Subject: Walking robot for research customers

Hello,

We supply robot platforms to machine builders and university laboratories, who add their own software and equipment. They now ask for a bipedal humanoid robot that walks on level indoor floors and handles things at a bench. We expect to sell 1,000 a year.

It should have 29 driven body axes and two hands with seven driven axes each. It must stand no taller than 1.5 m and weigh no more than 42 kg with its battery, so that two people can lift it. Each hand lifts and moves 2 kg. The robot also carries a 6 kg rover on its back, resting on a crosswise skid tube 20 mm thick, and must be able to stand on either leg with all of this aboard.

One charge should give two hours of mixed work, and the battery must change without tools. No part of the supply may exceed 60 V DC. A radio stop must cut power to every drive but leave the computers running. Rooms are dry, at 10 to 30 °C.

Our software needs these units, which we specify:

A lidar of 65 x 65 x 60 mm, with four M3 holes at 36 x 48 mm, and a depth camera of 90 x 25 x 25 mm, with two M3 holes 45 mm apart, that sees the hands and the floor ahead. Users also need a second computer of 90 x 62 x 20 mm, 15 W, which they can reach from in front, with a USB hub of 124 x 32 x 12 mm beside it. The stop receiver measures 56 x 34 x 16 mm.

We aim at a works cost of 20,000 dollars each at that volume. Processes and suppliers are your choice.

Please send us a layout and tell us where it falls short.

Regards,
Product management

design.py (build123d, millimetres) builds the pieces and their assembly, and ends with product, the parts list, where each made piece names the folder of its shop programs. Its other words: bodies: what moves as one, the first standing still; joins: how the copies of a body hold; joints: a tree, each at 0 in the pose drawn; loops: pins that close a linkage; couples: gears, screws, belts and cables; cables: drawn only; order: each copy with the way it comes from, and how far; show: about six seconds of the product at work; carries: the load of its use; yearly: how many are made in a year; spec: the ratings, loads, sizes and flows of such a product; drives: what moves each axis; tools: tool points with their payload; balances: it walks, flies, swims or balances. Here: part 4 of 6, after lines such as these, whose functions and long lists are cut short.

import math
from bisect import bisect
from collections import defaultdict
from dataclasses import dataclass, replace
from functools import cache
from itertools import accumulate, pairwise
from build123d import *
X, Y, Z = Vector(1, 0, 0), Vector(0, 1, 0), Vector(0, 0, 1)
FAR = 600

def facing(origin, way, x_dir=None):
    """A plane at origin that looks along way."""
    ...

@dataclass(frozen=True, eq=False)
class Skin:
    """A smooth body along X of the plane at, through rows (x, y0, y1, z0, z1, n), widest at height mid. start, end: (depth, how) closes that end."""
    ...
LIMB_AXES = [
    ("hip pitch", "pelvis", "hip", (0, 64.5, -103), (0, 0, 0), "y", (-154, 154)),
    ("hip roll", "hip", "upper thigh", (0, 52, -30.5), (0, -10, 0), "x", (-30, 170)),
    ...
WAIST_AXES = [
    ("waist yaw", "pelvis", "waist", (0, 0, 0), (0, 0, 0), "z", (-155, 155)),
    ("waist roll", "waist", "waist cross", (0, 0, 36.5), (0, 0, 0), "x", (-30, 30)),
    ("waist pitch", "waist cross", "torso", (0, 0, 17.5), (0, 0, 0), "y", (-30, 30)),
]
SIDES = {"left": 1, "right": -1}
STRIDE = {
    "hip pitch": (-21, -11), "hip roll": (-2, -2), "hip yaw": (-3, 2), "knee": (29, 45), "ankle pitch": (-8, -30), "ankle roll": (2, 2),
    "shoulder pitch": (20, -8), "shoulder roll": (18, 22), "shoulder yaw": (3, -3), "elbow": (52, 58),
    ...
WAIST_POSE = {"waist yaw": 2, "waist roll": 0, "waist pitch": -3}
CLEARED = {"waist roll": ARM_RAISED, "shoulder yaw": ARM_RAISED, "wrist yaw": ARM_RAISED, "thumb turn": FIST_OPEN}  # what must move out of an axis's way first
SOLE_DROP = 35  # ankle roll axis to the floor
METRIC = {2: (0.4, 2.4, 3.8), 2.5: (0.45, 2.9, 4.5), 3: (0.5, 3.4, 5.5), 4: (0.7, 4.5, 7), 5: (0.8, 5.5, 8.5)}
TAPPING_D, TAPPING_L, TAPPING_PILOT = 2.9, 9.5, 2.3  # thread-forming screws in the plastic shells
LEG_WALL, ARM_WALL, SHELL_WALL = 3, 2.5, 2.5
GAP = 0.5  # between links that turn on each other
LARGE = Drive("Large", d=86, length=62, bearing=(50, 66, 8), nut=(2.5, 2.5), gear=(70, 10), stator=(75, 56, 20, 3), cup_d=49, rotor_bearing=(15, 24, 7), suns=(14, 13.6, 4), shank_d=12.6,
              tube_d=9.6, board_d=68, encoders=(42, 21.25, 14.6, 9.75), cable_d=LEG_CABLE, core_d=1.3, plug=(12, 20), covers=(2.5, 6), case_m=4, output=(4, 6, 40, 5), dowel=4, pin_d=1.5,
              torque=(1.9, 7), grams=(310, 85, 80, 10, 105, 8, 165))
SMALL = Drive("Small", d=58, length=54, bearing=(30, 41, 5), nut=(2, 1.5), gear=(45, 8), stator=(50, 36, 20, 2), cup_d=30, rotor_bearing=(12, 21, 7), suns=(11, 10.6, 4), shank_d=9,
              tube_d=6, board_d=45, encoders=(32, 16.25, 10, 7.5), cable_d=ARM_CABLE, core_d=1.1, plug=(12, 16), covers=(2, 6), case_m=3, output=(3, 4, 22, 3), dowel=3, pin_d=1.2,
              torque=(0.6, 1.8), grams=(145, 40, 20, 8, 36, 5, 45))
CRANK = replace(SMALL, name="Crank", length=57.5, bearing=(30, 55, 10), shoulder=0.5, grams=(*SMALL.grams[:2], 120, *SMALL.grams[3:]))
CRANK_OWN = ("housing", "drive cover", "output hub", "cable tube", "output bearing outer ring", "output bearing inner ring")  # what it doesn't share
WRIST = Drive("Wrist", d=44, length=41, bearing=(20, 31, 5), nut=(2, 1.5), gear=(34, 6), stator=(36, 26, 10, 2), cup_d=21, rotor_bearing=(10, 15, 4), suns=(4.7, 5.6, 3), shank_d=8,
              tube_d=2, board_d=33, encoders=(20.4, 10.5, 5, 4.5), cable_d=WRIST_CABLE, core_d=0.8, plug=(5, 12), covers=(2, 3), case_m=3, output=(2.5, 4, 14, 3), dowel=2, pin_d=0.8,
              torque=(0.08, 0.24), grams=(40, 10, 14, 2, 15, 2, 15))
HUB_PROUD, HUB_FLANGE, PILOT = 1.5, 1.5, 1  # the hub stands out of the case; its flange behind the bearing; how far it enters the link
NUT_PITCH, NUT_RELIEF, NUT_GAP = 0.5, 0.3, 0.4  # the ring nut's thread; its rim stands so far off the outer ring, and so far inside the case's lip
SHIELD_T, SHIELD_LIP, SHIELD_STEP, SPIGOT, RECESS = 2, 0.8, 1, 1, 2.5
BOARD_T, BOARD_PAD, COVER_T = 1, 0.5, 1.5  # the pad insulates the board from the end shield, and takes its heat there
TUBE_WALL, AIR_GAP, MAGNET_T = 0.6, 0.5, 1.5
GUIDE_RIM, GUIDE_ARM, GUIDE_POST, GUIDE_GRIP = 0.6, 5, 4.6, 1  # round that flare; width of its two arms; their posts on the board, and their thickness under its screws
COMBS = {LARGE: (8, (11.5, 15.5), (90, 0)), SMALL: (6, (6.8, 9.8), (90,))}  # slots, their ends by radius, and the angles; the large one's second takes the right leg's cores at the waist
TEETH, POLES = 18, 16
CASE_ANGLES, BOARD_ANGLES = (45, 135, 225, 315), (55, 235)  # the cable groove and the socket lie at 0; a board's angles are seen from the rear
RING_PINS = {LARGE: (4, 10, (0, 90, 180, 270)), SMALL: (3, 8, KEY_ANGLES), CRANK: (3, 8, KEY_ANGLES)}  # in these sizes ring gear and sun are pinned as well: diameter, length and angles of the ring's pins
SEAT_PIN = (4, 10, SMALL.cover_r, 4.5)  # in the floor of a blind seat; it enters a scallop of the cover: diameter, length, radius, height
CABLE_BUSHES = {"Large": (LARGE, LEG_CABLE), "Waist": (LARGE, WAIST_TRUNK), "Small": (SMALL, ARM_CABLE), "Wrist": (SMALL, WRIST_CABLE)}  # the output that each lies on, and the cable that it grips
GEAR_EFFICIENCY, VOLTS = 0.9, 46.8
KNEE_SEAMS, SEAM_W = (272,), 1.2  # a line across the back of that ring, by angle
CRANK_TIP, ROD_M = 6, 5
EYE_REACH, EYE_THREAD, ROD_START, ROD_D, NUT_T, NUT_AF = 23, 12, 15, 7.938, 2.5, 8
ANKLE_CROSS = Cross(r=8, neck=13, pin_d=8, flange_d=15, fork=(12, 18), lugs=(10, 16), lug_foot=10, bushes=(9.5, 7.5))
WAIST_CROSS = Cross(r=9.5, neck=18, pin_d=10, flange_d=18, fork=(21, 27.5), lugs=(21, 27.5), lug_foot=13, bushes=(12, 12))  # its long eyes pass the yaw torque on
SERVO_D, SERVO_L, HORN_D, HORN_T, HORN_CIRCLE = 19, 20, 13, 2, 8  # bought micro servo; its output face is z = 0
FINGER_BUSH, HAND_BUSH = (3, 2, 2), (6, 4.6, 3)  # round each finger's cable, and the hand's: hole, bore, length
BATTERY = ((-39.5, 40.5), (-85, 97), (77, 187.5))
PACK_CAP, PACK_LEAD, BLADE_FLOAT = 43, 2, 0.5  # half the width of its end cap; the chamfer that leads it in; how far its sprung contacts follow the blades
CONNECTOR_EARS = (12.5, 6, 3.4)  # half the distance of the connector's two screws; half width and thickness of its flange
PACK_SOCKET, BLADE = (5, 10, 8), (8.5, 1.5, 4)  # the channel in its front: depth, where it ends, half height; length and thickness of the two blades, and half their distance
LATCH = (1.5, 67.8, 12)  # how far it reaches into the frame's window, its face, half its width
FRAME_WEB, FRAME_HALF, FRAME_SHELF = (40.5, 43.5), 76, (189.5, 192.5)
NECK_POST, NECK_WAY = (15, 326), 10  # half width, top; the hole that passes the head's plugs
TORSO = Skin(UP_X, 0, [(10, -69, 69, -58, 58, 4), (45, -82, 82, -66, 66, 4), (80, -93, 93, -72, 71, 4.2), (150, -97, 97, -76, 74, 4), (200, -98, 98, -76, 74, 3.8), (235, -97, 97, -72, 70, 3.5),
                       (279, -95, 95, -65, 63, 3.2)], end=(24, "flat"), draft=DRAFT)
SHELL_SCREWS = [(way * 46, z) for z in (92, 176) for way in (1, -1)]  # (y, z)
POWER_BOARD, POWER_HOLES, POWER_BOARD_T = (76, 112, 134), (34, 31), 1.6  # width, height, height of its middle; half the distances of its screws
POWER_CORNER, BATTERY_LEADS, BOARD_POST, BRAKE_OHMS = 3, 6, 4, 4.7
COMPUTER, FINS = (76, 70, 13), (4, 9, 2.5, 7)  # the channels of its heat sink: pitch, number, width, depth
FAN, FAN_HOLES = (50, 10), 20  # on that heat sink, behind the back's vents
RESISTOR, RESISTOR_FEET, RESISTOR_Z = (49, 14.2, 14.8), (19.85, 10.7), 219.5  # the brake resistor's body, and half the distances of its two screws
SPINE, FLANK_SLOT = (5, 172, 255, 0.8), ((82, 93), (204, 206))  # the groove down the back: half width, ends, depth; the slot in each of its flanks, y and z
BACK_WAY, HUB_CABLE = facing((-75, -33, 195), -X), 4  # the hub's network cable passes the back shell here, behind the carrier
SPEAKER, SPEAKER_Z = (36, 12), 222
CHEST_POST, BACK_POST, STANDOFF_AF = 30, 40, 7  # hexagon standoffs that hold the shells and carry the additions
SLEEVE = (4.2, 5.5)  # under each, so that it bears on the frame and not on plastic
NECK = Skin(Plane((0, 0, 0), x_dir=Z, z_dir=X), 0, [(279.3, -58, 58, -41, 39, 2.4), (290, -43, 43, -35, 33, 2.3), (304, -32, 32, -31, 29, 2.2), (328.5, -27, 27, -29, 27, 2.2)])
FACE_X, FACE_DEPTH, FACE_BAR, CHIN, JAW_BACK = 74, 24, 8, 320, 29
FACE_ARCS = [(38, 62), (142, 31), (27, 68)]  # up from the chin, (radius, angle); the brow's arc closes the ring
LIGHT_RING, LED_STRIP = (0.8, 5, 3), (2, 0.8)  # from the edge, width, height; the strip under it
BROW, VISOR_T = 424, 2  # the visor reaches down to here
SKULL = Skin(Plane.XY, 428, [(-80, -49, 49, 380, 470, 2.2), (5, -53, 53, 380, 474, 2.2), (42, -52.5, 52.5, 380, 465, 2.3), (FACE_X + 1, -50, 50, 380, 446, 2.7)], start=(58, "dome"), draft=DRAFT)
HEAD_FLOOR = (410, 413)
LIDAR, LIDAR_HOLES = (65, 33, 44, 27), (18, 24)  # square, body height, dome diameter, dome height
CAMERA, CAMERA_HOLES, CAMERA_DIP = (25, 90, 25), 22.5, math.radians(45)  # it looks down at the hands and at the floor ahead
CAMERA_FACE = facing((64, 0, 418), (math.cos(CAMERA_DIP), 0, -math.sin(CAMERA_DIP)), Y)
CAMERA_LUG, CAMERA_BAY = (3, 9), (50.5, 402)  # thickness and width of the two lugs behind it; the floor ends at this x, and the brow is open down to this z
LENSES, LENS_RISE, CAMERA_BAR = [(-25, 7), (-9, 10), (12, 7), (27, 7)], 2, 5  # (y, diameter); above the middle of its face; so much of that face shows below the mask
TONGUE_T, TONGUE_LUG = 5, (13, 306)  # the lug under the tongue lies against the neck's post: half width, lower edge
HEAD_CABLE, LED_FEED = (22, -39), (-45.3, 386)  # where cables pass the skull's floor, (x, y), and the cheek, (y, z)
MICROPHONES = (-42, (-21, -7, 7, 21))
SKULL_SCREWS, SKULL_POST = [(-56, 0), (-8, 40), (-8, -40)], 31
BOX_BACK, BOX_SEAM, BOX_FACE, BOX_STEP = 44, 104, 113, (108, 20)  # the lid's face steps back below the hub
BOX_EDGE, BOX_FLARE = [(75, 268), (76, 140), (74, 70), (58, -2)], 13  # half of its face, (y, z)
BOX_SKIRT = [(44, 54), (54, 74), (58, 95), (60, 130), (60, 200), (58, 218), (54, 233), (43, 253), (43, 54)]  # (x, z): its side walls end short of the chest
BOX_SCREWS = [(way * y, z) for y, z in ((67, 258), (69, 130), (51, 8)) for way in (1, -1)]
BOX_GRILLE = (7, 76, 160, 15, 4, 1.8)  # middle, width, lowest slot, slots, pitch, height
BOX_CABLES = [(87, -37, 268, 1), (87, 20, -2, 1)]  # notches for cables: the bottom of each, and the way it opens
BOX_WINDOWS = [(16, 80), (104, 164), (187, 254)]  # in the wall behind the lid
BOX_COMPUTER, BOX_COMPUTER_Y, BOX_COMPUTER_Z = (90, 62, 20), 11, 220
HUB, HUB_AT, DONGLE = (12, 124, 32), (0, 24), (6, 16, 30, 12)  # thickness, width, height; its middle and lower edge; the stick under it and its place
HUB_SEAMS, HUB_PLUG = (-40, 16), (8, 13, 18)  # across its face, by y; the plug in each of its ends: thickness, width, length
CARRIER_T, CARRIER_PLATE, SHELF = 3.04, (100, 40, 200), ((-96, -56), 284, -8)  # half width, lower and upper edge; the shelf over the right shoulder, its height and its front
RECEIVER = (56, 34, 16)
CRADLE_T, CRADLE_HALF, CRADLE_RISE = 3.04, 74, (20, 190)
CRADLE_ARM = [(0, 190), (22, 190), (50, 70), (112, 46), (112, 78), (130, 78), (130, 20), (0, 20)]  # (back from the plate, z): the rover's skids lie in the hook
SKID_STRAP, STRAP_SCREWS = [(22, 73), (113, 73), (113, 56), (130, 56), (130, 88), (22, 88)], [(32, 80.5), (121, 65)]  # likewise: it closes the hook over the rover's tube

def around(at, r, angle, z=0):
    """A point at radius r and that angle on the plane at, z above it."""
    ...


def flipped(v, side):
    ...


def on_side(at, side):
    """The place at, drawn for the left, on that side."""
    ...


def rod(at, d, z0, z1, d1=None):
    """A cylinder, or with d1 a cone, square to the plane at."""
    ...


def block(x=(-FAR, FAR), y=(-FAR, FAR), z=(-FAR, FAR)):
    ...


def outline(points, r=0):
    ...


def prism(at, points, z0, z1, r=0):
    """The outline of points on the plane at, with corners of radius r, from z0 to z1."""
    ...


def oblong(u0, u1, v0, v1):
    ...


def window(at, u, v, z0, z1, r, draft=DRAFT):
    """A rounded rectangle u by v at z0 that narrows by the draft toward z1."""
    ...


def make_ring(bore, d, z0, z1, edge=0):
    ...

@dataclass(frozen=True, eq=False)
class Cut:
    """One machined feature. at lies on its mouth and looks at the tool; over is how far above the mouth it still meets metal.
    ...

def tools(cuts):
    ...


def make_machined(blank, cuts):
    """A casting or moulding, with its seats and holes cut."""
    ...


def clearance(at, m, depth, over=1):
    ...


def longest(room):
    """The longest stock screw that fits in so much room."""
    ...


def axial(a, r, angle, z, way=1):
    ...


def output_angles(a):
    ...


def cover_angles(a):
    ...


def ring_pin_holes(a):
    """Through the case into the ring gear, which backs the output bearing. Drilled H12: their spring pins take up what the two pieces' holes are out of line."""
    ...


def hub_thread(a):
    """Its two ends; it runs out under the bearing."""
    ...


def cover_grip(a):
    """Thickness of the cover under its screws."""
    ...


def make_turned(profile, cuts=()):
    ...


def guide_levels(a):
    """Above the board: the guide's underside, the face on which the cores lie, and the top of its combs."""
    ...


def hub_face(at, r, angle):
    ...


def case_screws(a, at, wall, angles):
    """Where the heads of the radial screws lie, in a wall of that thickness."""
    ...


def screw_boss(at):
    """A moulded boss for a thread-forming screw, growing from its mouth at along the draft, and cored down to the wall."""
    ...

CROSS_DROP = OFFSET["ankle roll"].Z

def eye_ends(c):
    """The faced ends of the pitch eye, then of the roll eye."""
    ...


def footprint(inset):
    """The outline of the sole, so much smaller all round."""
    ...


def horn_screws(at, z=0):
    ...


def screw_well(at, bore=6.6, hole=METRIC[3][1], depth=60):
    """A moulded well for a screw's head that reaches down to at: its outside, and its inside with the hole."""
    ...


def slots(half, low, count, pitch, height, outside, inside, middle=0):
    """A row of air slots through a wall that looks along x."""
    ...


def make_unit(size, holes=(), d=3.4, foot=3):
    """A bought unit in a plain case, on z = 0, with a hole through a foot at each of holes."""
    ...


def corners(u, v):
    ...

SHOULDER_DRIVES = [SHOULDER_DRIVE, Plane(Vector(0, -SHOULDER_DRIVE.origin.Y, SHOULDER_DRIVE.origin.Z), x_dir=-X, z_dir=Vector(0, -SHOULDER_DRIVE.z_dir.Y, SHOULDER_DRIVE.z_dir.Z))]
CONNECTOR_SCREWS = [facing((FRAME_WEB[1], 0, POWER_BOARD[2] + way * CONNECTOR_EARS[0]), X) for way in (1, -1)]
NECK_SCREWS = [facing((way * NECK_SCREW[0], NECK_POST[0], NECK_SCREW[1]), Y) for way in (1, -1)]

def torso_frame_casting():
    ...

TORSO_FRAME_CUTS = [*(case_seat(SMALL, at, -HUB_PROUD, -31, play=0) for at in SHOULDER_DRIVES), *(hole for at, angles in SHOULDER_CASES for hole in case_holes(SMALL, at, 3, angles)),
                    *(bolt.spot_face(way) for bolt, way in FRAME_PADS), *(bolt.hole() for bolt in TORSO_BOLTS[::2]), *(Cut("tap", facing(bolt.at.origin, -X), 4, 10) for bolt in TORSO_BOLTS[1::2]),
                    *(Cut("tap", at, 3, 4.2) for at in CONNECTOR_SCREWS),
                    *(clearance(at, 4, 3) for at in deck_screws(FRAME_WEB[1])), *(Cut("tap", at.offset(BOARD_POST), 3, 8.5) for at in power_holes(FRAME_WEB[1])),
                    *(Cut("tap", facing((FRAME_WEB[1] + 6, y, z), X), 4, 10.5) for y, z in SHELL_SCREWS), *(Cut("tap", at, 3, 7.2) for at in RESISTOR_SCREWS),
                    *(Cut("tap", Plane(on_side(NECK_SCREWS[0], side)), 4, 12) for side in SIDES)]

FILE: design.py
def make_torso_frame():
    return make_machined(torso_frame_casting(), TORSO_FRAME_CUTS)


def shell_screws(side):
    return [facing((side * (FRAME_WEB[1] + 6), y, z), X * side) for y, z in SHELL_SCREWS]


def shell_openings(side):
    """For the battery, the shoulders and the neck. Their edges lean away from the parting."""
    x, (z0, z1) = side * (PACK_CAP + 0.8), BATTERY[2]
    way_in = prism(Plane.XZ, [(-side, z0 - 1.6), (x, z0 - 0.6), (x, z1 + 0.6), (-side, z1 + 1.6)], -FAR, -60)
    neck = prism(Plane.XY, [(-side, -36), (side * 26, -34), (side * 26, 34), (-side, 36)], 268, FAR)
    return [way_in, neck, *(rod(Plane(at.origin - X * side, z_dir=at.z_dir), SMALL.d + 9.5, -34, 30) for at in SHOULDER_DRIVES)]


def shell_wells(side):
    return [screw_well(at, 9.2, SLEEVE[1] + 0.25) for at in shell_screws(side)]


def shell_vents(side):
    """For the speaker in front. Behind: for the computer's fan, whose air leaves at the flanks, the shoulders and the waist; and the spine's groove."""
    if side > 0:
        return slots(14, SPEAKER_Z - 10, 6, 4, 1.8, 76, 62)
    half, low, high, depth = SPINE
    spine = window(Plane.YZ, (-half, half), (low, high), -79, -60, 3) - TORSO.body(depth, side)
    flanks = [window(Plane.YZ, sorted(way * y for y in FLANK_SLOT[0]), FLANK_SLOT[1], -66, -34, 0.4, 0.6) for way in (1, -1)]
    return [*slots(28, 104, 14, 4.5, 2, -79, -66), *flanks, spine, rod(BACK_WAY, SMALL.way_d, -SMALL.output[3] - 1, 0), rod(BACK_WAY, SMALL.way_d + 3, 0, 5)]


def make_torso_shell(side):
    """side: 1 the chest, -1 the back."""
    wells = shell_wells(side)
    with BuildPart() as shell:
        add(TORSO.body(side=side), clean=False)
        add(TORSO.body(SHELL_WALL, side).cut(*(outside for outside, _ in wells)), mode=Mode.SUBTRACT, clean=False)
        if side < 0:
            add(rod(BACK_WAY, SMALL.way_d + 5, -SMALL.output[3], 0), clean=False)
        add([*shell_openings(side), *shell_vents(side), *(hole for _, holes in wells for hole in holes)], mode=Mode.SUBTRACT, clean=False)
    return shell.part


def make_standoff(length):
    """Bought: M4, male at z = 0 and female at its top."""
    with BuildPart() as standoff:
        with BuildSketch():
            RegularPolygon(STANDOFF_AF / 2, 6, major_radius=False)
        extrude(amount=length)
        add(rod(Plane.XY, 4, -10, 0))
        add(rod(Plane.XY, 4, length - 12, length), mode=Mode.SUBTRACT)
    return standoff.part


def make_shell_sleeve():
    return make_ring(*SLEEVE, 0, SHELL_WALL)


def blades(more=0):
    (depth, end, _), (length, thick, half), front = PACK_SOCKET, BLADE, BATTERY[0][1]
    return [block((front - depth + 1 - more, front - 1 + more), (end - 1, end + length + more), (z - thick / 2 - more, z + thick / 2 + more)) for z in (POWER_BOARD[2] + half, POWER_BOARD[2] - half)]


def make_battery():
    """Bought: it slides in from the left along the deck, up to its end cap, which has the button and a grip; a sprung latch on each side catches in the frame.

    The blades enter wide slots, and carry none of its weight."""
    (x, y, z), (depth, socket, half), (reach, face, wide) = BATTERY, PACK_SOCKET, LATCH
    end, middle, tip = facing((0, y[1], sum(z) / 2), Y, X), sum(z) / 2, FRAME_WEB[0] + reach
    with BuildPart() as battery:
        add([prism(Plane.XZ, oblong(*x, *z), -y[1], -y[0], r=4), prism(Plane.XZ, oblong(-PACK_CAP, PACK_CAP, *z), -y[1], -FRAME_HALF - 0.1, r=4)])
        chamfer(battery.faces().sort_by(Axis.Y)[-1].edges(), 3)
        chamfer(battery.faces().sort_by(Axis.Y)[0].edges(), PACK_LEAD)
        add([prism(Plane.XY, [(flank, face - 8), (way * tip, face - 1.4), (way * tip, face), (flank, face)], middle - wide, middle + wide) for flank, way in zip(x, (-1, 1))])
        add([prism(end, oblong(-28, -16, -40, 40), -8, 0, r=4), rod(facing(around(end, 18, 0), Y), 12, -1, 0)], mode=Mode.SUBTRACT)
        add([block((x[1] - depth, FAR), (-FAR, socket), (POWER_BOARD[2] - half, POWER_BOARD[2] + half)), *blades(BLADE_FLOAT)], mode=Mode.SUBTRACT)
    return battery.part


def make_battery_connector():
    """Bought, and drawn in its place: screwed to the frame by its flange, it reaches into the battery's channel; its pins are soldered once the power board is screwed down."""
    (depth, end, half), board, z, (ear, wide, thick) = PACK_SOCKET, FRAME_WEB[1] + BOARD_POST, POWER_BOARD[2], CONNECTOR_EARS
    with BuildPart() as connector:
        add([block((BATTERY[0][1] - depth + 0.7, board), (GAP - end, end - GAP), (z - half + 0.7, z + half - 0.7)), *blades()])
        add([rod(facing((board, way * BATTERY_LEADS, z), X), 2.3, 0, POWER_BOARD_T + 1) for way in (1, -1)])
        add(prism(Plane.YZ, oblong(-wide, wide, z - ear - 4.5, z + ear + 4.5), FRAME_WEB[1], FRAME_WEB[1] + thick, r=3))
        add(tools(Cut("sunk", at.offset(thick), 3, thick + 0.5, over=0) for at in CONNECTOR_SCREWS), mode=Mode.SUBTRACT)
    return connector.part


def make_power_board():
    with BuildPart() as board:
        with BuildSketch():
            RectangleRounded(*POWER_BOARD[:2], POWER_CORNER)
            with Locations(*corners(*POWER_HOLES)):
                Circle(1.6, mode=Mode.SUBTRACT)
            with GridLocations(2 * BATTERY_LEADS, 0, 2, 1):
                Circle(1.5, mode=Mode.SUBTRACT)
        extrude(amount=POWER_BOARD_T)
    return board.part


def make_computer():
    pitch, count, width, depth = FINS
    with BuildPart() as computer:
        add(make_unit(COMPUTER, corners(*POWER_HOLES)))
        with BuildSketch(Plane.XY.offset(COMPUTER[2])):
            with GridLocations(pitch, 0, count, 1):
                Rectangle(width, COMPUTER[1])
        extrude(amount=-depth, mode=Mode.SUBTRACT)
        with Locations(*((x, y, COMPUTER[2]) for x, y in corners(FAN_HOLES, FAN_HOLES))):
            Hole(1.5, 7)
    return computer.part


def make_fan():
    """Bought."""
    size, thick = FAN
    with BuildPart() as fan:
        add(make_unit((size, size, thick), corners(FAN_HOLES, FAN_HOLES)))
        with BuildSketch():
            Circle(size / 2 - 1.5)
            Circle(size / 5, mode=Mode.SUBTRACT)
            with PolarLocations(size / 3, 4):
                Rectangle(size / 3, 2, mode=Mode.SUBTRACT)
        extrude(amount=thick, mode=Mode.SUBTRACT)
    return fan.part


def make_brake_resistor():
    """Bought: wire-wound in an aluminium body, with a foot at two opposite corners."""
    (length, width, height), (along, across) = RESISTOR, RESISTOR_FEET
    with BuildPart() as resistor:
        add(prism(Plane.YZ, oblong(-width / 2, width / 2, 0, height), -length / 2, length / 2, r=1))
        for way in (1, -1):
            add(block((way * (along - 4), way * length / 2), (0, way * (across + 3.5)), (0, 2)) - rod(Plane((way * along, way * across, 0)), 3.2, 0, 2))
    return resistor.part


def make_speaker():
    d, height = SPEAKER
    return make_turned([(0, 0), (d / 2, 0), (d / 2, height), (d / 2 - 2, height), (5, height - 4), (0, height - 3)])


# ======================================================================== Head

NECK_TOP = NECK.rows[-1][0]


def tongue_lug(play=0):
    half, side = TONGUE_LUG[0] + play, NECK_POST[0]
    return block((-half, half), (side - play, side + TONGUE_T + play), (TONGUE_LUG[1], NECK_TOP + 1))


def neck_holes():
    return [rod(Plane.XY, NECK_WAY, NECK_TOP - 4, NECK_TOP + 1), tongue_lug(0.2) & block(z=(NECK_TOP - 4, FAR))]


def neck_windows():
    """For the head's two screws and their driver."""
    return [rod(at, 7.5, TONGUE_T + 1, TONGUE_T + 21, 8) for at in NECK_SCREWS]


def make_neck():
    with BuildPart() as neck:
        add(NECK.body(), clean=False)
        add(NECK.body(SHELL_WALL) & block(z=(0, NECK_TOP - SHELL_WALL)), mode=Mode.SUBTRACT, clean=False)
        reliefs = [block((-11, 11), (way * 4, way * 15), (NECK_TOP - SHELL_WALL - 1, NECK_TOP - SHELL_WALL + 0.3)) for way in (1, -1)]  # for the stubs of the frame's gates
        add([*neck_holes(), *neck_windows(), *reliefs], mode=Mode.SUBTRACT, clean=False)
    return neck.part


def face_outline(inset):
    """The ring round the face, so much inside its edge, on z = 0: u to the left, v up."""
    on_arc = lambda centre, r, angle: centre + Vector(math.sin(math.radians(angle)), -math.cos(math.radians(angle))) * r
    here, heading, arcs = Vector(0, CHIN), 0, []
    for r, angle in (*FACE_ARCS, (None, 180 - sum(angle for _, angle in FACE_ARCS))):
        r = r or here.X / math.sin(math.radians(heading))
        centre = on_arc(here, -r, heading)
        arcs.append([on_arc(centre, r - inset, heading + angle * part) for part in (0, 0.5, 1)])
        here, heading = on_arc(centre, r, heading + angle), heading + angle
    arcs += [[Vector(-p.X, p.Y) for p in arc[::-1]] for arc in arcs[::-1]]
    return Face(Wire([Edge.make_three_point_arc(*arc) for arc in arcs]))


def face_plate(inset, x0, x1):
    return Solid.extrude(Plane.YZ.offset(x0) * face_outline(inset), X * (x1 - x0))


HEAD_TRAY = Skin(Plane.XY, SKULL.mid, [(r[0], r[1], r[2], HEAD_FLOOR[0] - 10, 470, 3) for r in SKULL.rows], start=SKULL.start)
CHEEK = round(face_outline(0).bounding_box().max.X + 0.1, 1)
SKULL_MOUTHS = [facing((x, y, HEAD_FLOOR[0] + SKULL_POST), Z) for x, y in SKULL_SCREWS]


CAMERA_SEATS = [Plane(CAMERA_FACE.from_local_coords((way * CAMERA_HOLES, 0, -CAMERA[0] - CAMERA_LUG[0])), x_dir=Y, z_dir=-CAMERA_FACE.z_dir) for way in (1, -1)]


def camera_room():
    (front, under), half = CAMERA_BAY, CAMERA[1] / 2 + 0.3
    return block((front, FAR), (-half, half), (under, FAR)) + block((LIDAR[0] / 2, FAR), (-half, half), (HEAD_FLOOR[1], FAR))


def camera_lug_outline():
    """A post on the floor that leans out over the camera's back, (x, z). The first three corners lie on its front."""
    on_back = lambda up, behind: tuple(CAMERA_FACE.from_local_coords((0, up, -CAMERA[0] - behind)))[::2]
    (x, z), thick = on_back(-CAMERA[2] / 2 - 0.5, 0), CAMERA_LUG[0]
    return [(x, HEAD_FLOOR[1] - 1), (x, z), on_back(5, 0), on_back(5, thick), (x - thick, z + thick * math.tan(CAMERA_DIP / 2)), (x - thick, HEAD_FLOOR[1] - 1)]


def throat():
    """The open space under the skull, which rounds the cheeks off behind, and the opening between them."""
    low, high = NECK_TOP + TONGUE_T, HEAD_FLOOR[0]
    return [prism(Plane.XZ, oblong(-FAR, FACE_X - FACE_DEPTH, low, high), -FAR, FAR, r=FACE_X - FACE_DEPTH - JAW_BACK - 1), face_plate(FACE_BAR, 0, FAR) & block(z=(low, high))]


def head_frame_casting():
    """The open face, the floor of the skull behind it, and a tongue from the chin to the neck."""
    (under, floor), (back, _), half = HEAD_FLOOR, CAMERA_BAY, CAMERA_LUG[1] / 2
    jaw = (face_plate(0, JAW_BACK, FACE_X) & block(z=(0, under - 4))) + block((JAW_BACK, FACE_X), (-CHEEK, CHEEK), (under - 4, SKULL.mid))
    with BuildPart() as frame:
        add(HEAD_TRAY.body(side=-1) & block(x=(-FAR, FACE_X - 0.5), z=(under, FAR)), clean=False)
        add([jaw, prism(Plane.XY, oblong(-22, JAW_BACK + 10, -20, 20), NECK_TOP, NECK_TOP + TONGUE_T, r=8), tongue_lug()], clean=False)
        add(HEAD_TRAY.body(SHELL_WALL, -1).cut(block(z=(-FAR, floor)), block(x=(back - 5, FAR))), mode=Mode.SUBTRACT, clean=False)
        add([rod(at, 7, 1 - SKULL_POST, 0) for at in SKULL_MOUTHS], clean=False)
        add([*throat(), camera_room(), rod(Plane.XY, LIDAR[2] + 2, under - 1, floor + 1)], mode=Mode.SUBTRACT, clean=False)
        add([prism(Plane.XZ, camera_lug_outline(), way * CAMERA_HOLES - half, way * CAMERA_HOLES + half) for way in (1, -1)], clean=False)
    return frame.part


TONGUE_SEATS = [at.offset(TONGUE_T) for at in NECK_SCREWS]
LIDAR_SEATS = [facing((x, y, HEAD_FLOOR[0]), -Z) for x, y in corners(*LIDAR_HOLES)]
SKULL_SEATS = [facing((x, y, HEAD_FLOOR[0]), -Z) for x, y in SKULL_SCREWS]
HEAD_FRAME_CUTS = [*(clearance(at, 4, TONGUE_T) for at in TONGUE_SEATS), Cut("drill", facing((0, 0, NECK_TOP + TONGUE_T), Z), NECK_WAY, TONGUE_T + 0.5),
                   *(clearance(at, 3, 3) for at in (*LIDAR_SEATS, *CAMERA_SEATS)), *(clearance(at, 3, SKULL_POST) for at in SKULL_MOUTHS),
                   Cut("drill", facing((*HEAD_CABLE, HEAD_FLOOR[1]), Z), NECK_WAY, 4), Cut("drill", facing((FACE_X, *LED_FEED), X), 2.5, FACE_DEPTH + 1),
                   *(Cut("drill", facing((MICROPHONES[0], y, HEAD_FLOOR[0]), -Z), 2, 3.5) for y in MICROPHONES[1])]


def make_head_frame():
    return make_machined(head_frame_casting(), HEAD_FRAME_CUTS)


def forehead(less=0):
    """What lies in front of the skull's brow, which leans back by its draft."""
    return rod(facing((FACE_X - less, 0, SKULL.mid), (1, 0, math.tan(math.radians(0.7)))), FAR, 0, 50)


def make_skull():
    with BuildPart() as skull:
        add(SKULL.body(side=1) - forehead(), clean=False)
        room = SKULL.body(2, 1).cut(prism(Plane.XZ, [(FACE_X - 1.6, 420), (FACE_X - 2.8, 470), (FAR, 470), (FAR, 420)], -FAR, FAR), *(screw_boss(at) for at in SKULL_MOUTHS))
        add(room, mode=Mode.SUBTRACT, clean=False)
    return skull.part


def face_band(inset, width, height):
    with BuildPart() as band:
        extrude(face_outline(inset), height, dir=Z)
        extrude(face_outline(inset + width), height, dir=Z, mode=Mode.SUBTRACT)
    return band.part


def make_light_ring():
    """It spreads the light of the strip that lies in its back."""
    (inset, width, height), (strip, thick) = LIGHT_RING, LED_STRIP
    channel = face_band(inset + (width - strip) / 2 - 0.2, strip + 0.4, thick + 0.4)
    band = face_band(inset, width, height)
    with BuildPart() as ring:
        add(band)
        chamfer(ring.faces().sort_by(Axis.Z)[-1].edges(), 0.8)
        add(channel, mode=Mode.SUBTRACT)
    return ring.part


def make_led_strip():
    """Bought."""
    return face_band(LIGHT_RING[0] + (LIGHT_RING[1] - LED_STRIP[0]) / 2, *LED_STRIP)


def make_visor():
    with BuildPart() as visor:
        with BuildSketch():
            add(face_outline(LIGHT_RING[0] + LIGHT_RING[1] + 0.2))
            with Locations((0, BROW)):
                Rectangle(FAR, FAR, align=(Align.CENTER, Align.MAX), mode=Mode.SUBTRACT)
        extrude(amount=VISOR_T)
    return visor.part


def make_lens_mask():
    _, width, height = CAMERA
    with BuildPart() as mask:
        with BuildSketch():
            SlotOverall(width - 2, height - 2)
            with Locations((0, CAMERA_BAR - height / 2)):
                Rectangle(FAR, FAR, align=(Align.CENTER, Align.MAX), mode=Mode.SUBTRACT)
            for y, d in LENSES:
                with Locations((y, LENS_RISE)):
                    Circle(d / 2, mode=Mode.SUBTRACT)
        extrude(amount=VISOR_T)
    return mask.part


def make_camera():
    """Bought: drawn in its place; its two M3 holes are 45 apart."""
    depth, width, height = CAMERA
    with BuildPart() as camera:
        with BuildSketch(CAMERA_FACE):
            SlotOverall(width, height)
        extrude(amount=-depth)
        with BuildSketch(CAMERA_FACE):
            for y, d in LENSES:
                with Locations((y, LENS_RISE)):
                    Circle((d - 1.5) / 2)
        extrude(amount=VISOR_T)
        add([rod(at, 3, -8, 0) for at in CAMERA_SEATS], mode=Mode.SUBTRACT)
    return camera.part


def make_lidar():
    """Bought: it hangs upside down; the origin is where its dome meets its body."""
    size, height, d, dome = LIDAR
    with BuildPart() as lidar:
        add(prism(Plane.XY, oblong(-size / 2, size / 2, -size / 2, size / 2), 0, height, r=10))
        add([rod(Plane.XY, d, d / 2 - dome, 0), Solid.make_sphere(d / 2, Plane.XY.offset(d / 2 - dome), angle2=0)])
        add([rod(Plane((x, y, 0)), 3, 0, 6) for x, y in corners(*LIDAR_HOLES)], mode=Mode.SUBTRACT)
    return lidar.part


def make_microphone_array():
    return make_unit((8, 52, 3))



BOX_SEAT = FRAME_WEB[1] + 6 + SHELL_WALL + CHEST_POST
CARRIER_X = -(FRAME_WEB[1] + 6 + SHELL_WALL + BACK_POST)


def box_outline(x, more):
    half = [(y + more, z + more * 0.25 * (z > 200) - more * 0.1 * (z < 0) if more > 0 else z + more * (z > 200) - more * (z < 0)) for y, z in BOX_EDGE]
    return (Plane.YZ.offset(x) * outline(half + [(-y, z) for y, z in half[::-1]], 10 + more * 0.3)).outer_wire()


def box_loft(*sections):
    return Solid.make_loft([box_outline(x, more) for x, more in sections], ruled=True)


def box_body(wall=0):
    """With wall: the room inside, behind its front wall."""
    sections = ((BOX_BACK - wall, BOX_FLARE), (BOX_SEAM - 16, 5), (BOX_SEAM - wall, 0.3 * wall))
    return Solid.make_loft([box_outline(x, more).offset_2d(-wall) if wall else box_outline(x, more) for x, more in sections], ruled=True)


def box_notches():
    return [prism(Plane.XY, [(x, y - 4), (x + way * 30, y - 5), (x + way * 30, y + 5), (x, y + 4)], z - 7, z + 7) for x, y, z, way in BOX_CABLES]


BOX_SEATS = [facing((BOX_SEAT, y, z), X) for y, z in SHELL_SCREWS]

def make_chest_box():
    """A tray that follows the chest, with a well for each standoff and a boss for each screw of the lid."""
    wells = [screw_well(at, 8, METRIC[4][1]) for at in BOX_SEATS]
    mouths = [facing((BOX_SEAM - 9, y, z), X) for y, z in BOX_SCREWS]
    windows = [window(Plane.YZ, (-half, half), span, BOX_SEAM - 4, BOX_SEAM + 1, 5) for half, span in zip((42, 56, 57), BOX_WINDOWS)]
    with BuildPart() as box:
        add(box_body(), clean=False)
        add(box_body(SHELL_WALL).cut(*(outside for outside, _ in wells), *(rod(at, 6, 0, 10, 6.3) for at in mouths)), mode=Mode.SUBTRACT, clean=False)
        add([TORSO.body(-1), prism(Plane.XZ, BOX_SKIRT, -FAR, FAR)], mode=Mode.SUBTRACT, clean=False)
        add([*windows, *box_notches(), *(hole for _, holes in wells for hole in holes), *(rod(at, TAPPING_PILOT + 0.1, -1, 10, TAPPING_PILOT - 0.1) for at in mouths)], mode=Mode.SUBTRACT, clean=False)
    return box.part


LID_SEATS = [facing((BOX_FACE if z > BOX_STEP[1] else BOX_STEP[0], y, z), X) for y, z in BOX_SCREWS]
BOX_COMPUTER_HOLES = corners(BOX_COMPUTER[0] / 2 - 3.5, BOX_COMPUTER[1] / 2 - 3.5)
BOX_COMPUTER_AT = facing((BOX_SEAM - 1, BOX_COMPUTER_Y, BOX_COMPUTER_Z), -X, Y)


def lid_body(wall=0):
    """With wall: the room inside."""
    x, z = BOX_STEP[0] - wall, BOX_STEP[1] + wall
    step = prism(Plane.XZ, [(x, -FAR), (x, z), (x + 30, z + 2), (x + 30, -FAR)], -FAR, FAR)
    return box_loft((BOX_SEAM - wall, -wall), (BOX_SEAM + 3, -0.1 - wall), (BOX_FACE - 3 - wall / 2, -1 - wall), (BOX_FACE - wall, -4 - wall / 2)) - step


def make_box_lid():
    middle, width, *rows = BOX_GRILLE
    bosses = [screw_boss(Plane(BOX_COMPUTER_AT.from_local_coords((u, v, 0)), z_dir=X)) for u, v in BOX_COMPUTER_HOLES]
    feet = [facing((BOX_SEAM, y, z), X) for y, z in BOX_SCREWS]
    with BuildPart() as lid:
        add(lid_body(), clean=False)
        add([boss & block(x=(0, BOX_SEAM + 1)) for boss in bosses], clean=False)
        add(lid_body(SHELL_WALL).cut(*bosses, *(rod(at, 6.4, 0, 10, 6.7) for at in feet)), mode=Mode.SUBTRACT, clean=False)
        add([*slots(width / 2, *rows, BOX_FACE + 1, BOX_FACE - 4, middle), *(rod(at, 3.6, -1, 10, 3.3) for at in feet)], mode=Mode.SUBTRACT, clean=False)
    return lid.part


def make_box_computer():
    return make_unit(BOX_COMPUTER, BOX_COMPUTER_HOLES)


HUB_MIDDLE, HUB_REACH = Vector(BOX_FACE + HUB[0] / 2, HUB_AT[0], HUB_AT[1] + HUB[2] / 2), HUB[1] / 2 + HUB_PLUG[2]


def make_hub():
    """Bought: with the radio stick that is plugged in below, and a plug in each end."""
    (thick, width, height), (middle, low), (stick_t, stick_w, stick_l, stick_y), (plug_t, plug_w, _) = HUB, HUB_AT, DONGLE, HUB_PLUG
    with BuildPart() as hub:
        add(prism(Plane.XZ, oblong(BOX_FACE, BOX_FACE + thick, low, low + height), -middle - width / 2, -middle + width / 2, r=2))
        add(prism(Plane.XY, oblong(BOX_FACE + 3, BOX_FACE + 3 + stick_t, stick_y, stick_y + stick_w), low - stick_l, low, r=2))
        add(prism(facing(HUB_MIDDLE, Y, X), oblong(-plug_t / 2, plug_t / 2, -plug_w / 2, plug_w / 2), -HUB_REACH, HUB_REACH, r=2))
        add([block((BOX_FACE + thick - 0.6, FAR), (y - SEAM_W / 2, y + SEAM_W / 2)) for y in HUB_SEAMS], mode=Mode.SUBTRACT)
    return hub.part


def bend_ring(at, r, t, z0, z1, quadrant):
    """A square bend of inner radius r round the axis of at."""
    return (rod(at, 2 * (r + t), z0, z1) - rod(at, 2 * r, z0, z1)) & prism(at, oblong(0, quadrant[0] * FAR, 0, quadrant[1] * FAR), z0, z1)


CARRIER_WINDOW = (-32, 32, 100, 168)  # in front of the back shell's vents
SHELF_SCREWS = [(SHELF[2] - RECEIVER[0] / 2 - 2 + way * (RECEIVER[0] / 2 - 4), sum(SHELF[0]) / 2) for way in (1, -1)]


def carrier_outline():
    """The plate up to its bend, (y, z)."""
    (half, low, high), ((y0, y1), top, _) = CARRIER_PLATE, SHELF
    return [(-half + 20, low), (half - 20, low), (half - 20, high), (y1, high), (y1, top - CARRIER_T), (y0, top - CARRIER_T), (y0, high - 60), (-half + 20, high - 90)]


def carrier_holes():
    """The window and the holes for the standoffs, on z = 0."""
    return [outline(oblong(*CARRIER_WINDOW), 8), *(Face(Wire.make_circle(METRIC[4][1] / 2, Plane((y, z, 0)))) for y, z in SHELL_SCREWS)]


def make_carrier_plate():
    """Bent sheet: it stands off the back, and reaches over the right shoulder as a shelf."""
    t, ((y0, y1), top, front) = CARRIER_T, SHELF
    with BuildPart() as plate:
        add(prism(Plane.YZ, carrier_outline(), CARRIER_X - t, CARRIER_X))
        add([bend_ring(facing((CARRIER_X + t, 0, top - t), Y, Z), t, t, y0, y1, (1, -1)), block((CARRIER_X + t, front), (y0, y1), (top, top + t))])
        extrude([Plane.YZ * hole for hole in carrier_holes()], FAR, dir=-X, mode=Mode.SUBTRACT)
        add(tools(SHELF_CUTS), mode=Mode.SUBTRACT)
    return plate.part


SHELF_CUTS = [Cut("tap", facing((x, y, SHELF[1] + CARRIER_T), Z), 3, CARRIER_T + 1.5) for x, y in SHELF_SCREWS]


def make_stop_receiver():
    return make_unit(RECEIVER, [(way * (RECEIVER[0] / 2 - 4), 0) for way in (1, -1)])


def on_arm(points):
    """Points on the cradle's arms, (back from the plate, z), as (x, z)."""
    return [(CARRIER_X - CARRIER_T - 2 * CRADLE_T - back, z) for back, z in points]


STRAP_CUTS = [Cut("tap", facing((x, way * CRADLE_HALF, z), Y * way), 3, CRADLE_T + 1.5) for way in (1, -1) for x, z in on_arm(STRAP_SCREWS)]


def make_cradle():
    """Bent sheet: two hooked arms in which the rover rides."""
    t, front, (low, high) = CRADLE_T, CARRIER_X - CARRIER_T, CRADLE_RISE
    flat = CRADLE_HALF - 2 * t
    arm = on_arm(CRADLE_ARM)
    with BuildPart() as cradle:
        add(block((front - t, front), (-flat, flat), CRADLE_RISE))
        for way in (1, -1):
            add([bend_ring(Plane((front - 2 * t, way * flat, 0)), t, t, low, high, (1, way)), prism(Plane.XZ, arm, *sorted((way * CRADLE_HALF, way * (CRADLE_HALF - t))))])
        extrude([Plane.YZ * hole for hole in carrier_holes()], FAR, dir=-X, mode=Mode.SUBTRACT)
        add(tools(STRAP_CUTS), mode=Mode.SUBTRACT)
    return cradle.part


def make_skid_strap():
    """Flat sheet, on the outside of each arm: it keeps the rover's tube in the hook."""
    with BuildPart() as strap:
        add(prism(Plane.XY, on_arm(SKID_STRAP), 0, CRADLE_T, r=3))
        add([rod(Plane((x, z, 0)), METRIC[3][1], -1, CRADLE_T + 1) for x, z in on_arm(STRAP_SCREWS)], mode=Mode.SUBTRACT)
    return strap.part


# ======================================================================== Where the links stand

SILVER, DARK, BLACK, WHITE = "#c9ccd1 paint", "#34363b paint", "#17181a paint", "#f1f1ee plastic"
PIECES, PLACES, BODIES = {}, defaultdict(list), defaultdict(list)
JOINTS, JOINS, COUPLES, LOOPS, DRIVES, CABLES = [], [], [], [], [], []
FRAME, REST, PARENT, AXIS, POSE, RANGE = {}, {}, {}, {}, {}, {}  # by link: its frame, and that with its joint at zero; by joint: the rest


def sided(side, name):
    return name if not side or name in ("pelvis", "waist", "torso") else f"{side} {name}"


def point(place, v):
    return (place * Pos(v)).position


def direction(place, v):
    return point(place, v) - place.position


def turned(axis, angle):
    return Rot(*(angle * (axis == name) for name in "xyz"))


def stand(base):
    FRAME["pelvis"] = base
    for side, rows in (("", WAIST_AXES), ("left", LIMB_AXES), ("right", LIMB_AXES)):
        for name, before, after, offset, tilt, axis, span in rows:
            joint, link = sided(side, name), sided(side, after)
            POSE[joint], RANGE[joint] = STRIDE[name][side == "right"] if side else WAIST_POSE[name], span
            rest = Pos(offset) * Rot(*tilt)
            REST[link] = FRAME[sided(side, before)] * on_side(rest, side)
            FRAME[link] = FRAME[sided(side, before)] * on_side(rest * turned(axis, POSE[joint]), side)
            PARENT[joint] = (sided(side, before), link)
            AXIS[joint] = direction(FRAME[link], {"x": X, "y": Y, "z": Z}[axis] * (-1 if side == "right" and axis != "y" else 1))


stand(Rot(0, 0, -90))
stand(Pos(0, 0, -min(point(FRAME[f"{side} foot"], (x, y, -SOLE_DROP)).Z for side in SIDES for x, y in footprint(0))) * Rot(0, 0, -90))
BODIES["pelvis"] = []
for joint, (before, after) in PARENT.items():
    JOINTS.append({"name": joint, "type": "hinge", "on": before, "moves": after, "at": FRAME[after].position, "axis": AXIS[joint], "range": [end - POSE[joint] for end in RANGE[joint]]})
    side, _, name = joint.partition(" ")
    sides, first = ([side], CLEARED.get(name)) if side in SIDES else (SIDES, CLEARED.get(joint))
    if first:
        JOINTS[-1]["after"] = {f"{side} {other}": angle - POSE[f"{side} {other}"] for side in sides for other, angle in first.items()}


def put(piece, body, place):
    """Places the next copy of a piece on a body, and gives its name."""
    PLACES[piece].append(place)
    BODIES[body].append(copy := f"{piece}-{len(PLACES[piece])}")
    return copy


def copies(piece, shape):
    return [place * shape for place in PLACES[piece]]


def made(name, material, finish, **more):
    PIECES[name] = {"folder": name.lower().replace(" ", "_"), "material": material, "finish": finish, **more}


def thread(d, start, end, male=False, pitch=None):
    return {"male": male, "d": d, "pitch": pitch or METRIC[d][0], "from": Vector(start), "to": Vector(end)}


def bought(name, sold_as, material, finish, grams, **more):
    PIECES[name] = {"bought": sold_as, "material": material, "finish": finish, "grams": grams, **more}


# ======================================================================== The pieces

# Every A356 casting is treated to T6 before its first cut
CAST, TURNED, SHEET, SHELL, ANODISED = "aluminium A356", "aluminium 6061-T6", "aluminium 5052-H32", "PC-ABS", "#1c1d20 anodised aluminium"
GEARINGS = {"Large": (LARGE, 14.3), "Strong": (LARGE, 22.5), "Small": (SMALL, 16), "Wrist": (WRIST, 25)}
for a in (LARGE, SMALL, CRANK, WRIST):
    for name in ("housing", "drive cover"):
        made(f"{a.name} {name}", TURNED, "anodised aluminium" if a is WRIST else ANODISED)
    made(f"{a.name} output hub", "aluminium 7075-T6", "aluminium", threads=[thread(a.hub_d, *(Z * z for z in hub_thread(a)), male=True, pitch=NUT_PITCH)])
    made(f"{a.name} cable tube", "stainless steel 304", "stainless steel")
    for ring in ("outer", "inner"):
        bought(f"{a.name} output bearing {ring} ring", "sealed crossed roller bearing {} x {} x {}".format(*a.bearing), "bearing steel", "ground steel", a.grams[2] / 2)
for a in (LARGE, SMALL, WRIST):
    made(f"{a.name} end shield", TURNED, "anodised aluminium" if a is WRIST else ANODISED)
    made(f"{a.name} rotor shaft", "aluminium 7075-T6", "aluminium")
    made(f"{a.name} ring nut", "steel C45", "blackened steel", threads=[thread(a.hub_d, -Z * HUB_PROUD, Z * a.z_bearing, pitch=NUT_PITCH)])
    made(f"{a.name} driver board", "FR4", "green")
    made(f"{a.name} board pad", "silicone", "#9a9da2 rubber")
    motor = f"frameless torque motor {a.stator[0]} x {a.stator[2]}, {TEETH} slots, {POLES} poles, 48 V, {a.torque[0]} N m, peak {a.torque[1]} N m"
    bought(f"{a.name} stator", motor, "laminated steel and copper", "copper", a.grams[0])
    bought(f"{a.name} magnet ring", motor, "steel ring with neodymium magnets", "nickel", a.grams[1])
    for ring in ("outer", "inner"):
        bought(f"{a.name} rotor bearing {ring} ring", "sealed {}-row ball bearing {} x {} x {}".format("single" if a is WRIST else "double", *a.rotor_bearing), "bearing steel", "ground steel", a.grams[3] / 2)
    for name, poles, d, material, density in (("rotor", POLES, a.encoders[0], "neodymium on aluminium", 4.2), ("output", 2, a.encoders[2], "neodymium", 4.8)):
        bought(f"{a.name} {name} encoder ring", f"magnetic encoder ring {d} x {MAGNET_T}, {poles} poles", material, "nickel", round(density * math.pi / 4000 * d * d * MAGNET_T, 1))
for a in COMBS:
    made(f"{a.name} cable guide", "PBT-GF30", "black plastic")
for name, (a, cable_d) in (CABLE_BUSHES | {"Shell": (SMALL, HUB_CABLE)}).items():
    bought(f"{name} cable bush", f"slit flanged rubber cable bush for a hole of {a.way_d} and a cable of {cable_d}", "rubber NR", "black rubber", round(0.13 * a.output[3], 1))
bought("Cable coupling", "six-pole cable coupling in two rows, keyed and latching, 60 V, 6 A a pole", "PA66 and brass", "black plastic", 1)
bought("Cable clip", "nylon P-clip 4 mm, 10 wide, M4, black", "PA6", "black plastic", 0.55, flexible=True)
for name, (hole, *_), grams in (("Finger", FINGER_BUSH, 0.05), ("Hand", HAND_BUSH, 0.1)):
    bought(f"{name} cable bush", f"slit flanged rubber cable bush for a hole of {hole}", "rubber NR", "black rubber", grams)
for gearing, (a, ratio) in GEARINGS.items():
    for name, grams in zip(("ring gears", "sun", "carrier"), a.grams[4:]):
        bought(f"{gearing} {name}", f"two-stage planetary reducer set {a.gear[0]}, hollow, {ratio}:1", "hardened steel", "blackened steel" if name == "ring gears" else "steel", grams)
for side in ("Left", "Right"):
    made(f"{side} hip cradle", CAST, DARK)
    for name in ("hip yoke", "hip shell", "thigh", "thigh cover", "shin", "shoulder cradle", "deltoid", "upper arm", "upper arm cover", "forearm", "wrist block"):
        made(f"{side} {name}", CAST, SILVER)
for name in ("Shoulder cap", "Wrist fork", "Torso frame"):
    made(name, CAST, SILVER)
for name in ("Hip cap", "Pelvis frame", "Waist yoke", "Waist housing", "Head frame", "Foot plate"):
    made(name, CAST, DARK)
for name in ("Palm", "Palm cover", "Thumb base", "Finger link", "Finger tip"):
    made(name, CAST, BLACK)
made("Crank", "alloy steel 42CrMo4", "blackened steel")
for name in ("Cross", "Waist cross"):
    made(name, "stainless steel 304", "stainless steel")
for name in ("Thigh adapter", "Arm adapter"):
    made(name, TURNED, ANODISED)
for name in ("Knee lid", "Arm lid"):
    made(name, TURNED, SILVER)
for name in ("Long rod", "Short rod", "Waist rod"):
    made(name, "steel C45", "blackened steel")
for name in ("Shin cover", "Front pelvis cover", "Rear pelvis cover", "Chest shell", "Back shell"):
    made(name, SHELL, SILVER)
for name in ("Shoe", "Neck", "Skull"):
    made(name, SHELL, "#33353a plastic")
made("Sole", "rubber NR", "black rubber")
made("Light ring", "acrylic", "#58c8ff plastic")
for name in ("Visor", "Lens mask"):
    made(name, "acrylic", "#0c0d10 plastic")
made("Elbow pad", "rubber NR", "#3b3c40 rubber")
made("Finger pad", "rubber NR", "black rubber")
made("Battery pad", "foam", "#2a2b2e foam")
made("Wrist lid", SHEET, "aluminium")
made("Power board", "FR4", "green")
made("Chest box", SHELL, WHITE)
made("Box lid", SHELL, WHITE)
made("Carrier plate", SHEET, "aluminium")
made("Cradle", SHEET, BLACK)
made("Skid strap", SHEET, BLACK)
bought("Rod eye", "rod end M5, male, wide ball with collars, 30 degrees, 4 kN", "steel", "blackened steel", 6, threads=[thread(ROD_M, X * EYE_REACH, X * (EYE_REACH - EYE_THREAD), male=True)])
bought("Rod ball", PIECES["Rod eye"]["bought"], "bearing steel", "chrome", 5)
PIECES["Lock nut"] = {"bought": f"ISO4035 M{ROD_M}"}
PINS = {"Pitch pin": (ANKLE_CROSS.pin_d, 2 * ANKLE_CROSS.fork[1]), "Roll pin": (ANKLE_CROSS.pin_d, 2 * ANKLE_CROSS.lugs[1]), "Waist pin": (WAIST_CROSS.pin_d, round(2 * WAIST_CROSS.fork[1])),
        "Seat pin": SEAT_PIN[:2]}
for name, size in PINS.items():
    PIECES[name] = {"bought": "ISO2338 {}x{}".format(*size)}
for a, grams in ((LARGE, 0.58), (SMALL, 0.26)):
    bought(f"{a.name} ring pin", "slotted spring pin ISO 8752 {} x {}, heavy duty".format(*RING_PINS[a][:2]), "spring steel", "oiled spring steel", grams)
BUSHES = {"Pitch bush": (ANKLE_CROSS, ANKLE_CROSS.bushes[0]), "Roll bush": (ANKLE_CROSS, ANKLE_CROSS.bushes[1]), "Waist bush": (WAIST_CROSS, WAIST_CROSS.bushes[0])}
for name, (c, length) in BUSHES.items():
    bought(name, f"flanged plain bush {c.pin_d} x {c.bush_d} x {length}, steel-backed with PTFE, 250 MPa at rest", "steel, bronze and PTFE", "bronze", round(0.03 * c.pin_d * (length + 3), 1))
SERVO = "micro servo actuator 19 x 22, brushless, with gearbox, encoder and bus driver, 48 V, 0.5 N m, peak 1.4 N m"
bought("Finger servo", SERVO, "aluminium", BLACK, 28)
bought("Finger servo horn", SERVO, "steel", "steel", 4, threads=[thread(2, at.origin, at.origin - Z * (HORN_T + 2.5)) for at in horn_screws(Plane.XY)])
bought("Blower", "centrifugal fan 30 x 30 x 8, 12 V 1.5 W", "PBT", "black plastic", 9)
bought("Battery", "lithium battery pack 13S 46.8 V 9 Ah, with protection board, thermistor, fuse, power button, floating contacts and latches", "lithium cells in a plastic case", "#8e9298 plastic", 2500)
bought("Battery connector", "battery blade connector with a screw flange, two poles, keyed, 60 V 45 A", "PA66 and brass", "black plastic", 7)
bought("Blower converter", "DC-DC converter module, 48 V to 12 V, 6 W", "aluminium", BLACK, 14)
bought("Shell sleeve", "steel spacer sleeve {} x {} x {}".format(*SLEEVE, SHELL_WALL), "steel", "zinc steel", 0.2)
bought("Lidar", "3D lidar 65 x 65 x 60, 360 x 59 degrees, Ethernet, 12 V 6.5 W", "aluminium", "#16262e plastic", 265, threads=[thread(3, (x, y, 0), (x, y, 6)) for x, y in corners(*LIDAR_HOLES)])
bought("Camera", "depth camera 90 x 25 x 25, USB, 5 V 3.5 W", "aluminium", "aluminium", 72, threads=[thread(3, at.offset(-3).origin, at.offset(-8).origin) for at in CAMERA_SEATS])
bought("Microphone array", "array of four microphones, USB, 5 V 0.2 W", "FR4", "green", 3)
bought("LED strip", "flexible LED strip 2 wide, blue, 12 V 2 W", "polyimide", "#7fdcff plastic", 1)
bought("Speaker", "loudspeaker 36, 4 ohm 5 W", "steel", BLACK, 28)
bought("Computer", "eight-core computer module with graphics, radio, network and USB ports, inertial sensor and heat sink, 12 V 25 W", "aluminium", "blackened steel", 150,
       threads=[thread(3, (x, y, COMPUTER[2]), (x, y, COMPUTER[2] - 7)) for x, y in corners(FAN_HOLES, FAN_HOLES)])
bought("Computer fan", "axial fan 50 x 50 x 10, 12 V 1.5 W", "PBT", "black plastic", 18)
bought("Brake resistor", f"wire-wound resistor in an aluminium body, {BRAKE_OHMS} ohm 50 W", "aluminium", "#c9a24a anodised aluminium", 32)
bought("Inertial sensor", "inertial measuring unit on the bus, 12 V 0.3 W", "aluminium", BLACK, 12)
bought("Heat pipe", "flat heat pipe 6 x 2.5 x 70", "copper", "copper", 5)
bought("Box computer", "single-board computer with USB ports, heat sink and fan, 12 V 15 W", "aluminium", "#b9bcc0 plastic", 190)
bought("Hub", "USB hub with network port and radio stick, fed by its USB cable, 5 V 2 W", "aluminium", "#85878b paint", 85)
bought("Stop receiver", "wireless emergency stop receiver with relay, 12 V 1 W", "ABS", "#26272b plastic", 40)
for name, length in (("Short", CHEST_POST), ("Long", BACK_POST)):
    bought(f"{name} standoff", f"hexagon standoff M4 x {length}, male and female", "steel", "zinc steel", round(0.3 * length), threads=[thread(4, (0, 0, 0), -Z * 10, male=True), thread(4, Z * length, Z * (length - 12))])

# ======================================================================== Putting it together

ORDER = []
# Screws in metal are class 12.9 (countersunk: A4-80), and all go in with medium thread locker; those through the rods' balls are drawn up to 9 kN,
# and those across a drive's split seat to 3.5 kN (M4) and 2.5 kN (M3)
SCREW_KINDS = {"ISO4762": "Cap screw", "ISO7380": "Button screw", "ISO10642": "Countersunk screw", "TAPPING": "Tapping screw"}
SCREWS = {}


class Bench:
    """The steps of one group. Places and ways are given in the frame of a link, as drawn for the left."""

    def __init__(self, name, side=""):
        self.name, self.side, self.steps = name, side, []

    def place(self, link, at=Plane.XY):
        return FRAME[sided(self.side, link)] * on_side(at, self.side)

    def way(self, link, v):
        return direction(FRAME[sided(self.side, link)], flipped(Vector(v), self.side))

    def step(self, names, way=None, travel=0):
        self.steps.append({"put": names, **({"from": way.normalized(), "travel": travel} if self.steps else {})})

    def fit(self, piece, link, way=Z, travel=80, at=Plane.XY, turn=None, handed=False):
        """A handed piece has a twin for the right side; one that is symmetric in itself is given a half turn about x or z there."""
        name = f"{self.side.title()} {piece.lower()}" if handed else piece
        place = self.place(link, at) * turned(turn, 180 * (self.side == "right"))
        copy = put(name, sided(self.side, link), place)
        self.step([copy], self.way(link, way), travel)
        return copy

    def screw(self, standard, m, length, body, places):
        """Screws whose heads lie on those places; those that lie alike go in together."""
        name = f"{SCREW_KINDS[standard]} {'' if standard == 'TAPPING' else 'M'}{m}x{length}"
        PIECES[name], SCREWS[name] = {"bought": f"{standard} {name.split()[-1]}", "finish": "stainless steel" if standard == "ISO10642" else "blackened steel"}, (standard, m, length)
        sets = defaultdict(list)
        for place in places:
            sets[tuple(round(v, 3) + 0 for v in direction(place, Z))].append((put(name, body, place), place))
        for alike in sets.values():
            self.step([copy for copy, _ in alike], direction(alike[0][1], Z), length + m + 2)

    def screws(self, standard, m, length, link, seats):
        self.screw(standard, m, length, sided(self.side, link), [self.place(link, at) for at in seats])

    def bolts(self, link, bolts):
        for bolt in bolts:
            self.screws("ISO4762", bolt.m, bolt.length, link, [bolt.seat])

    def case_screws(self, a, link, at, wall, angles):
        self.screws("ISO10642", a.case_m, longest(wall + (a.d - a.gear[0]) / 2 - 0.8), link, case_screws(a, at, wall, angles))

    def output_screws(self, a, link, at, plate=None, bush=None):
        """plate: the copy that they hold, if a cable leaves through it; bush: its kind, if not the drive's own."""
        m, _, circle, thick = a.output
        if plate:
            JOINS.append([self.fit(f"{bush or a.name} cable bush", link, at.z_dir, thick + 2, at), plate, "press"])
        self.screws("ISO4762", m, longest(thick + 2 * m), link, [hub_face(at.offset(thick), circle / 2, k) for k in output_angles(a)])

    def glue(self, to, *how, **more):
        JOINS.append([copy := self.fit(*how, **more), to, "glue"])
        return copy

    def take(self, group, link, way, travel):
        ORDER.append({"group": group.name, "steps": group.steps})
        self.step([f"@{group.name}"], self.way(link, way), travel)


def build_drive(joint, gearing, before, after, case, out, variant=None):
    """One drive, built from the rear into its housing. case and out: where its case and its output stand. A variant has that gearing's insides further back."""
    (kit, ratio), rotor, rear = GEARINGS[gearing], f"{joint} rotor", direction(case, -Z)
    a, bench, places = variant or kit, Bench(f"{joint} drive"), {before: case, rotor: case, after: out}

    def insert(*parts, way=rear):
        own = lambda part: a.name if part in CRANK_OWN else gearing if part in ("ring gears", "sun", "carrier") else kit.name
        names = [put(f"{own(part)} {part}", body, places[body] * Pos(0, 0, (a.z_gear - kit.z_gear) * (part not in (*CRANK_OWN, "ring nut")))) for part, body in parts]
        bench.step(names, way, a.length + 5)
        return names if len(names) > 1 else names[0]

    bench.housing = housing = insert(("housing", before))
    outer, inner = insert(("output bearing outer ring", before), ("output bearing inner ring", after), way=-rear if a.shoulder else rear)
    bench.hub = hub = insert(("output hub", after))
    insert(("ring nut", after), way=-rear)
    rings, sun, carrier = insert(("ring gears", before), ("sun", rotor), ("carrier", after))
    for hole in ring_pin_holes(a):
        bench.step([pin := put(f"{kit.name} ring pin", before, case * hole.at.offset(-RING_PINS[a][1] - 0.3).location)], direction(case, hole.at.z_dir), RING_PINS[a][1] + 2)
        JOINS.extend([pin, part, "press"] for part in (housing, rings))
    stator, shaft, magnets = insert(("stator", before)), insert(("rotor shaft", rotor)), insert(("magnet ring", rotor))
    rotor_outer, rotor_inner = insert(("rotor bearing outer ring", before), ("rotor bearing inner ring", rotor))
    shield, rotor_target, tube = insert(("end shield", before)), insert(("rotor encoder ring", rotor)), insert(("cable tube", after))
    bench.step([put(f"{kit.name} board pad", before, case * board_place(a) * Pos(0, 0, -BOARD_PAD))], rear, 20)
    bench.step([board := put(f"{kit.name} driver board", before, case * board_place(a))], rear, 20)
    output_target, seat = insert(("output encoder ring", after)), a.z_board - BOARD_T
    if a in COMBS:  # the outgoing cable is threaded through the tube and this guide without a plug at its rear end, pressed into the comb, and soldered to the board
        bench.step([put(f"{a.name} cable guide", before, case * board_place(a) * Pos(0, 0, BOARD_T))], rear, 20)
        seat -= guide_levels(a)[0] + GUIDE_GRIP
    bench.screw("ISO4762", 2, 8 if a in COMBS else 5, before, [case * axial(a, a.board_r, -k, seat, -1).location for k in BOARD_ANGLES])
    insert(("drive cover", before))
    grip = cover_grip(a) + SHIELD_T
    bench.screw("ISO4762", a.cover_m, longest(grip + 2.5 * a.cover_m), before, [case * axial(a, a.cover_r, k, a.z_case - grip, -1).location for k in cover_angles(a)])
    # The ring gears are shrunk in. The wrist's sun, which has no pins, goes in with retaining compound as well
    JOINS.extend([*pair, "press"] for pair in ((rings, housing), (carrier, hub), (sun, shaft), (rotor_inner, shaft)))
    JOINS.extend([*pair, "glue"] for pair in ((outer, housing), (inner, hub), (rotor_outer, shield), (stator, housing), (magnets, shaft), (rotor_target, shaft), (tube, hub), (output_target, tube)))
    JOINS.append([stator, board, "solder"])
    axis = next(j["axis"] for j in JOINTS if j["name"] == joint)
    JOINTS.append({"name": rotor, "type": "hinge", "on": before, "moves": rotor, "at": case.position, "axis": axis})
    COUPLES.append({"follows": rotor, "drive": joint, "ratio": ratio, "between": [sun, carrier], "unit": True})
    rated, peak = (round(torque * ratio * GEAR_EFFICIENCY, 1) for torque in a.torque)
    bench.rating = {"by": [stator, magnets], "rated": rated, "peak": peak, "speed": SPEEDS[gearing], "brake": False}
    bench.a, bench.case, bench.out, bench.before, bench.after = a, case, out, before, after
    UNITS[joint] = bench
    return bench


def board_place(a):
    """The board's parts look at the rear cover."""
    return axial(a, 0, 0, a.z_board, -1).location


UNITS = {}
SPEEDS = {"Large": 1830, "Strong": 1150, "Small": 2120, "Wrist": 1260}  # degrees a second
# Each of these axes has its whole range while the other of its pair is near the middle. The rods don't reach the corners of both ranges, and the controller keeps out of them
ANKLE_LEVERS, WAIST_LEVERS, LINKAGE_LIMIT = {"pitch": 2.3, "roll": 1.3}, {"pitch": 2.2, "roll": 2.4}, 50  # the controller allows 50 N m; the ankle's roll gives 34


def joint_drive(bench, name, gearing, case, out):
    """The drive of a joint; case is drawn on the link before it, out on the link after it."""
    joint = sided(bench.side, name)
    before, after = PARENT[joint]
    drive = build_drive(joint, gearing, before, after, FRAME[before] * on_side(case, bench.side), FRAME[after] * on_side(out, bench.side))
    DRIVES.append({"joint": joint, **drive.rating})
    return drive


def fit_cross(bench, link, piece, c, bushes):
    cross = Bench(sided(bench.side, f"{link} with bushes"), bench.side)
    at = Pos(0, 0, 0 if link == "ankle" else -CROSS_DROP)
    body = cross.fit(piece, link, at=at)
    for k, end in enumerate(eye_ends(c)):
        JOINS.append([cross.fit(bushes[k // 2], link, end.z_dir, 15, at * end.location), body, "press"])
    bench.take(cross, link, Z, 40)
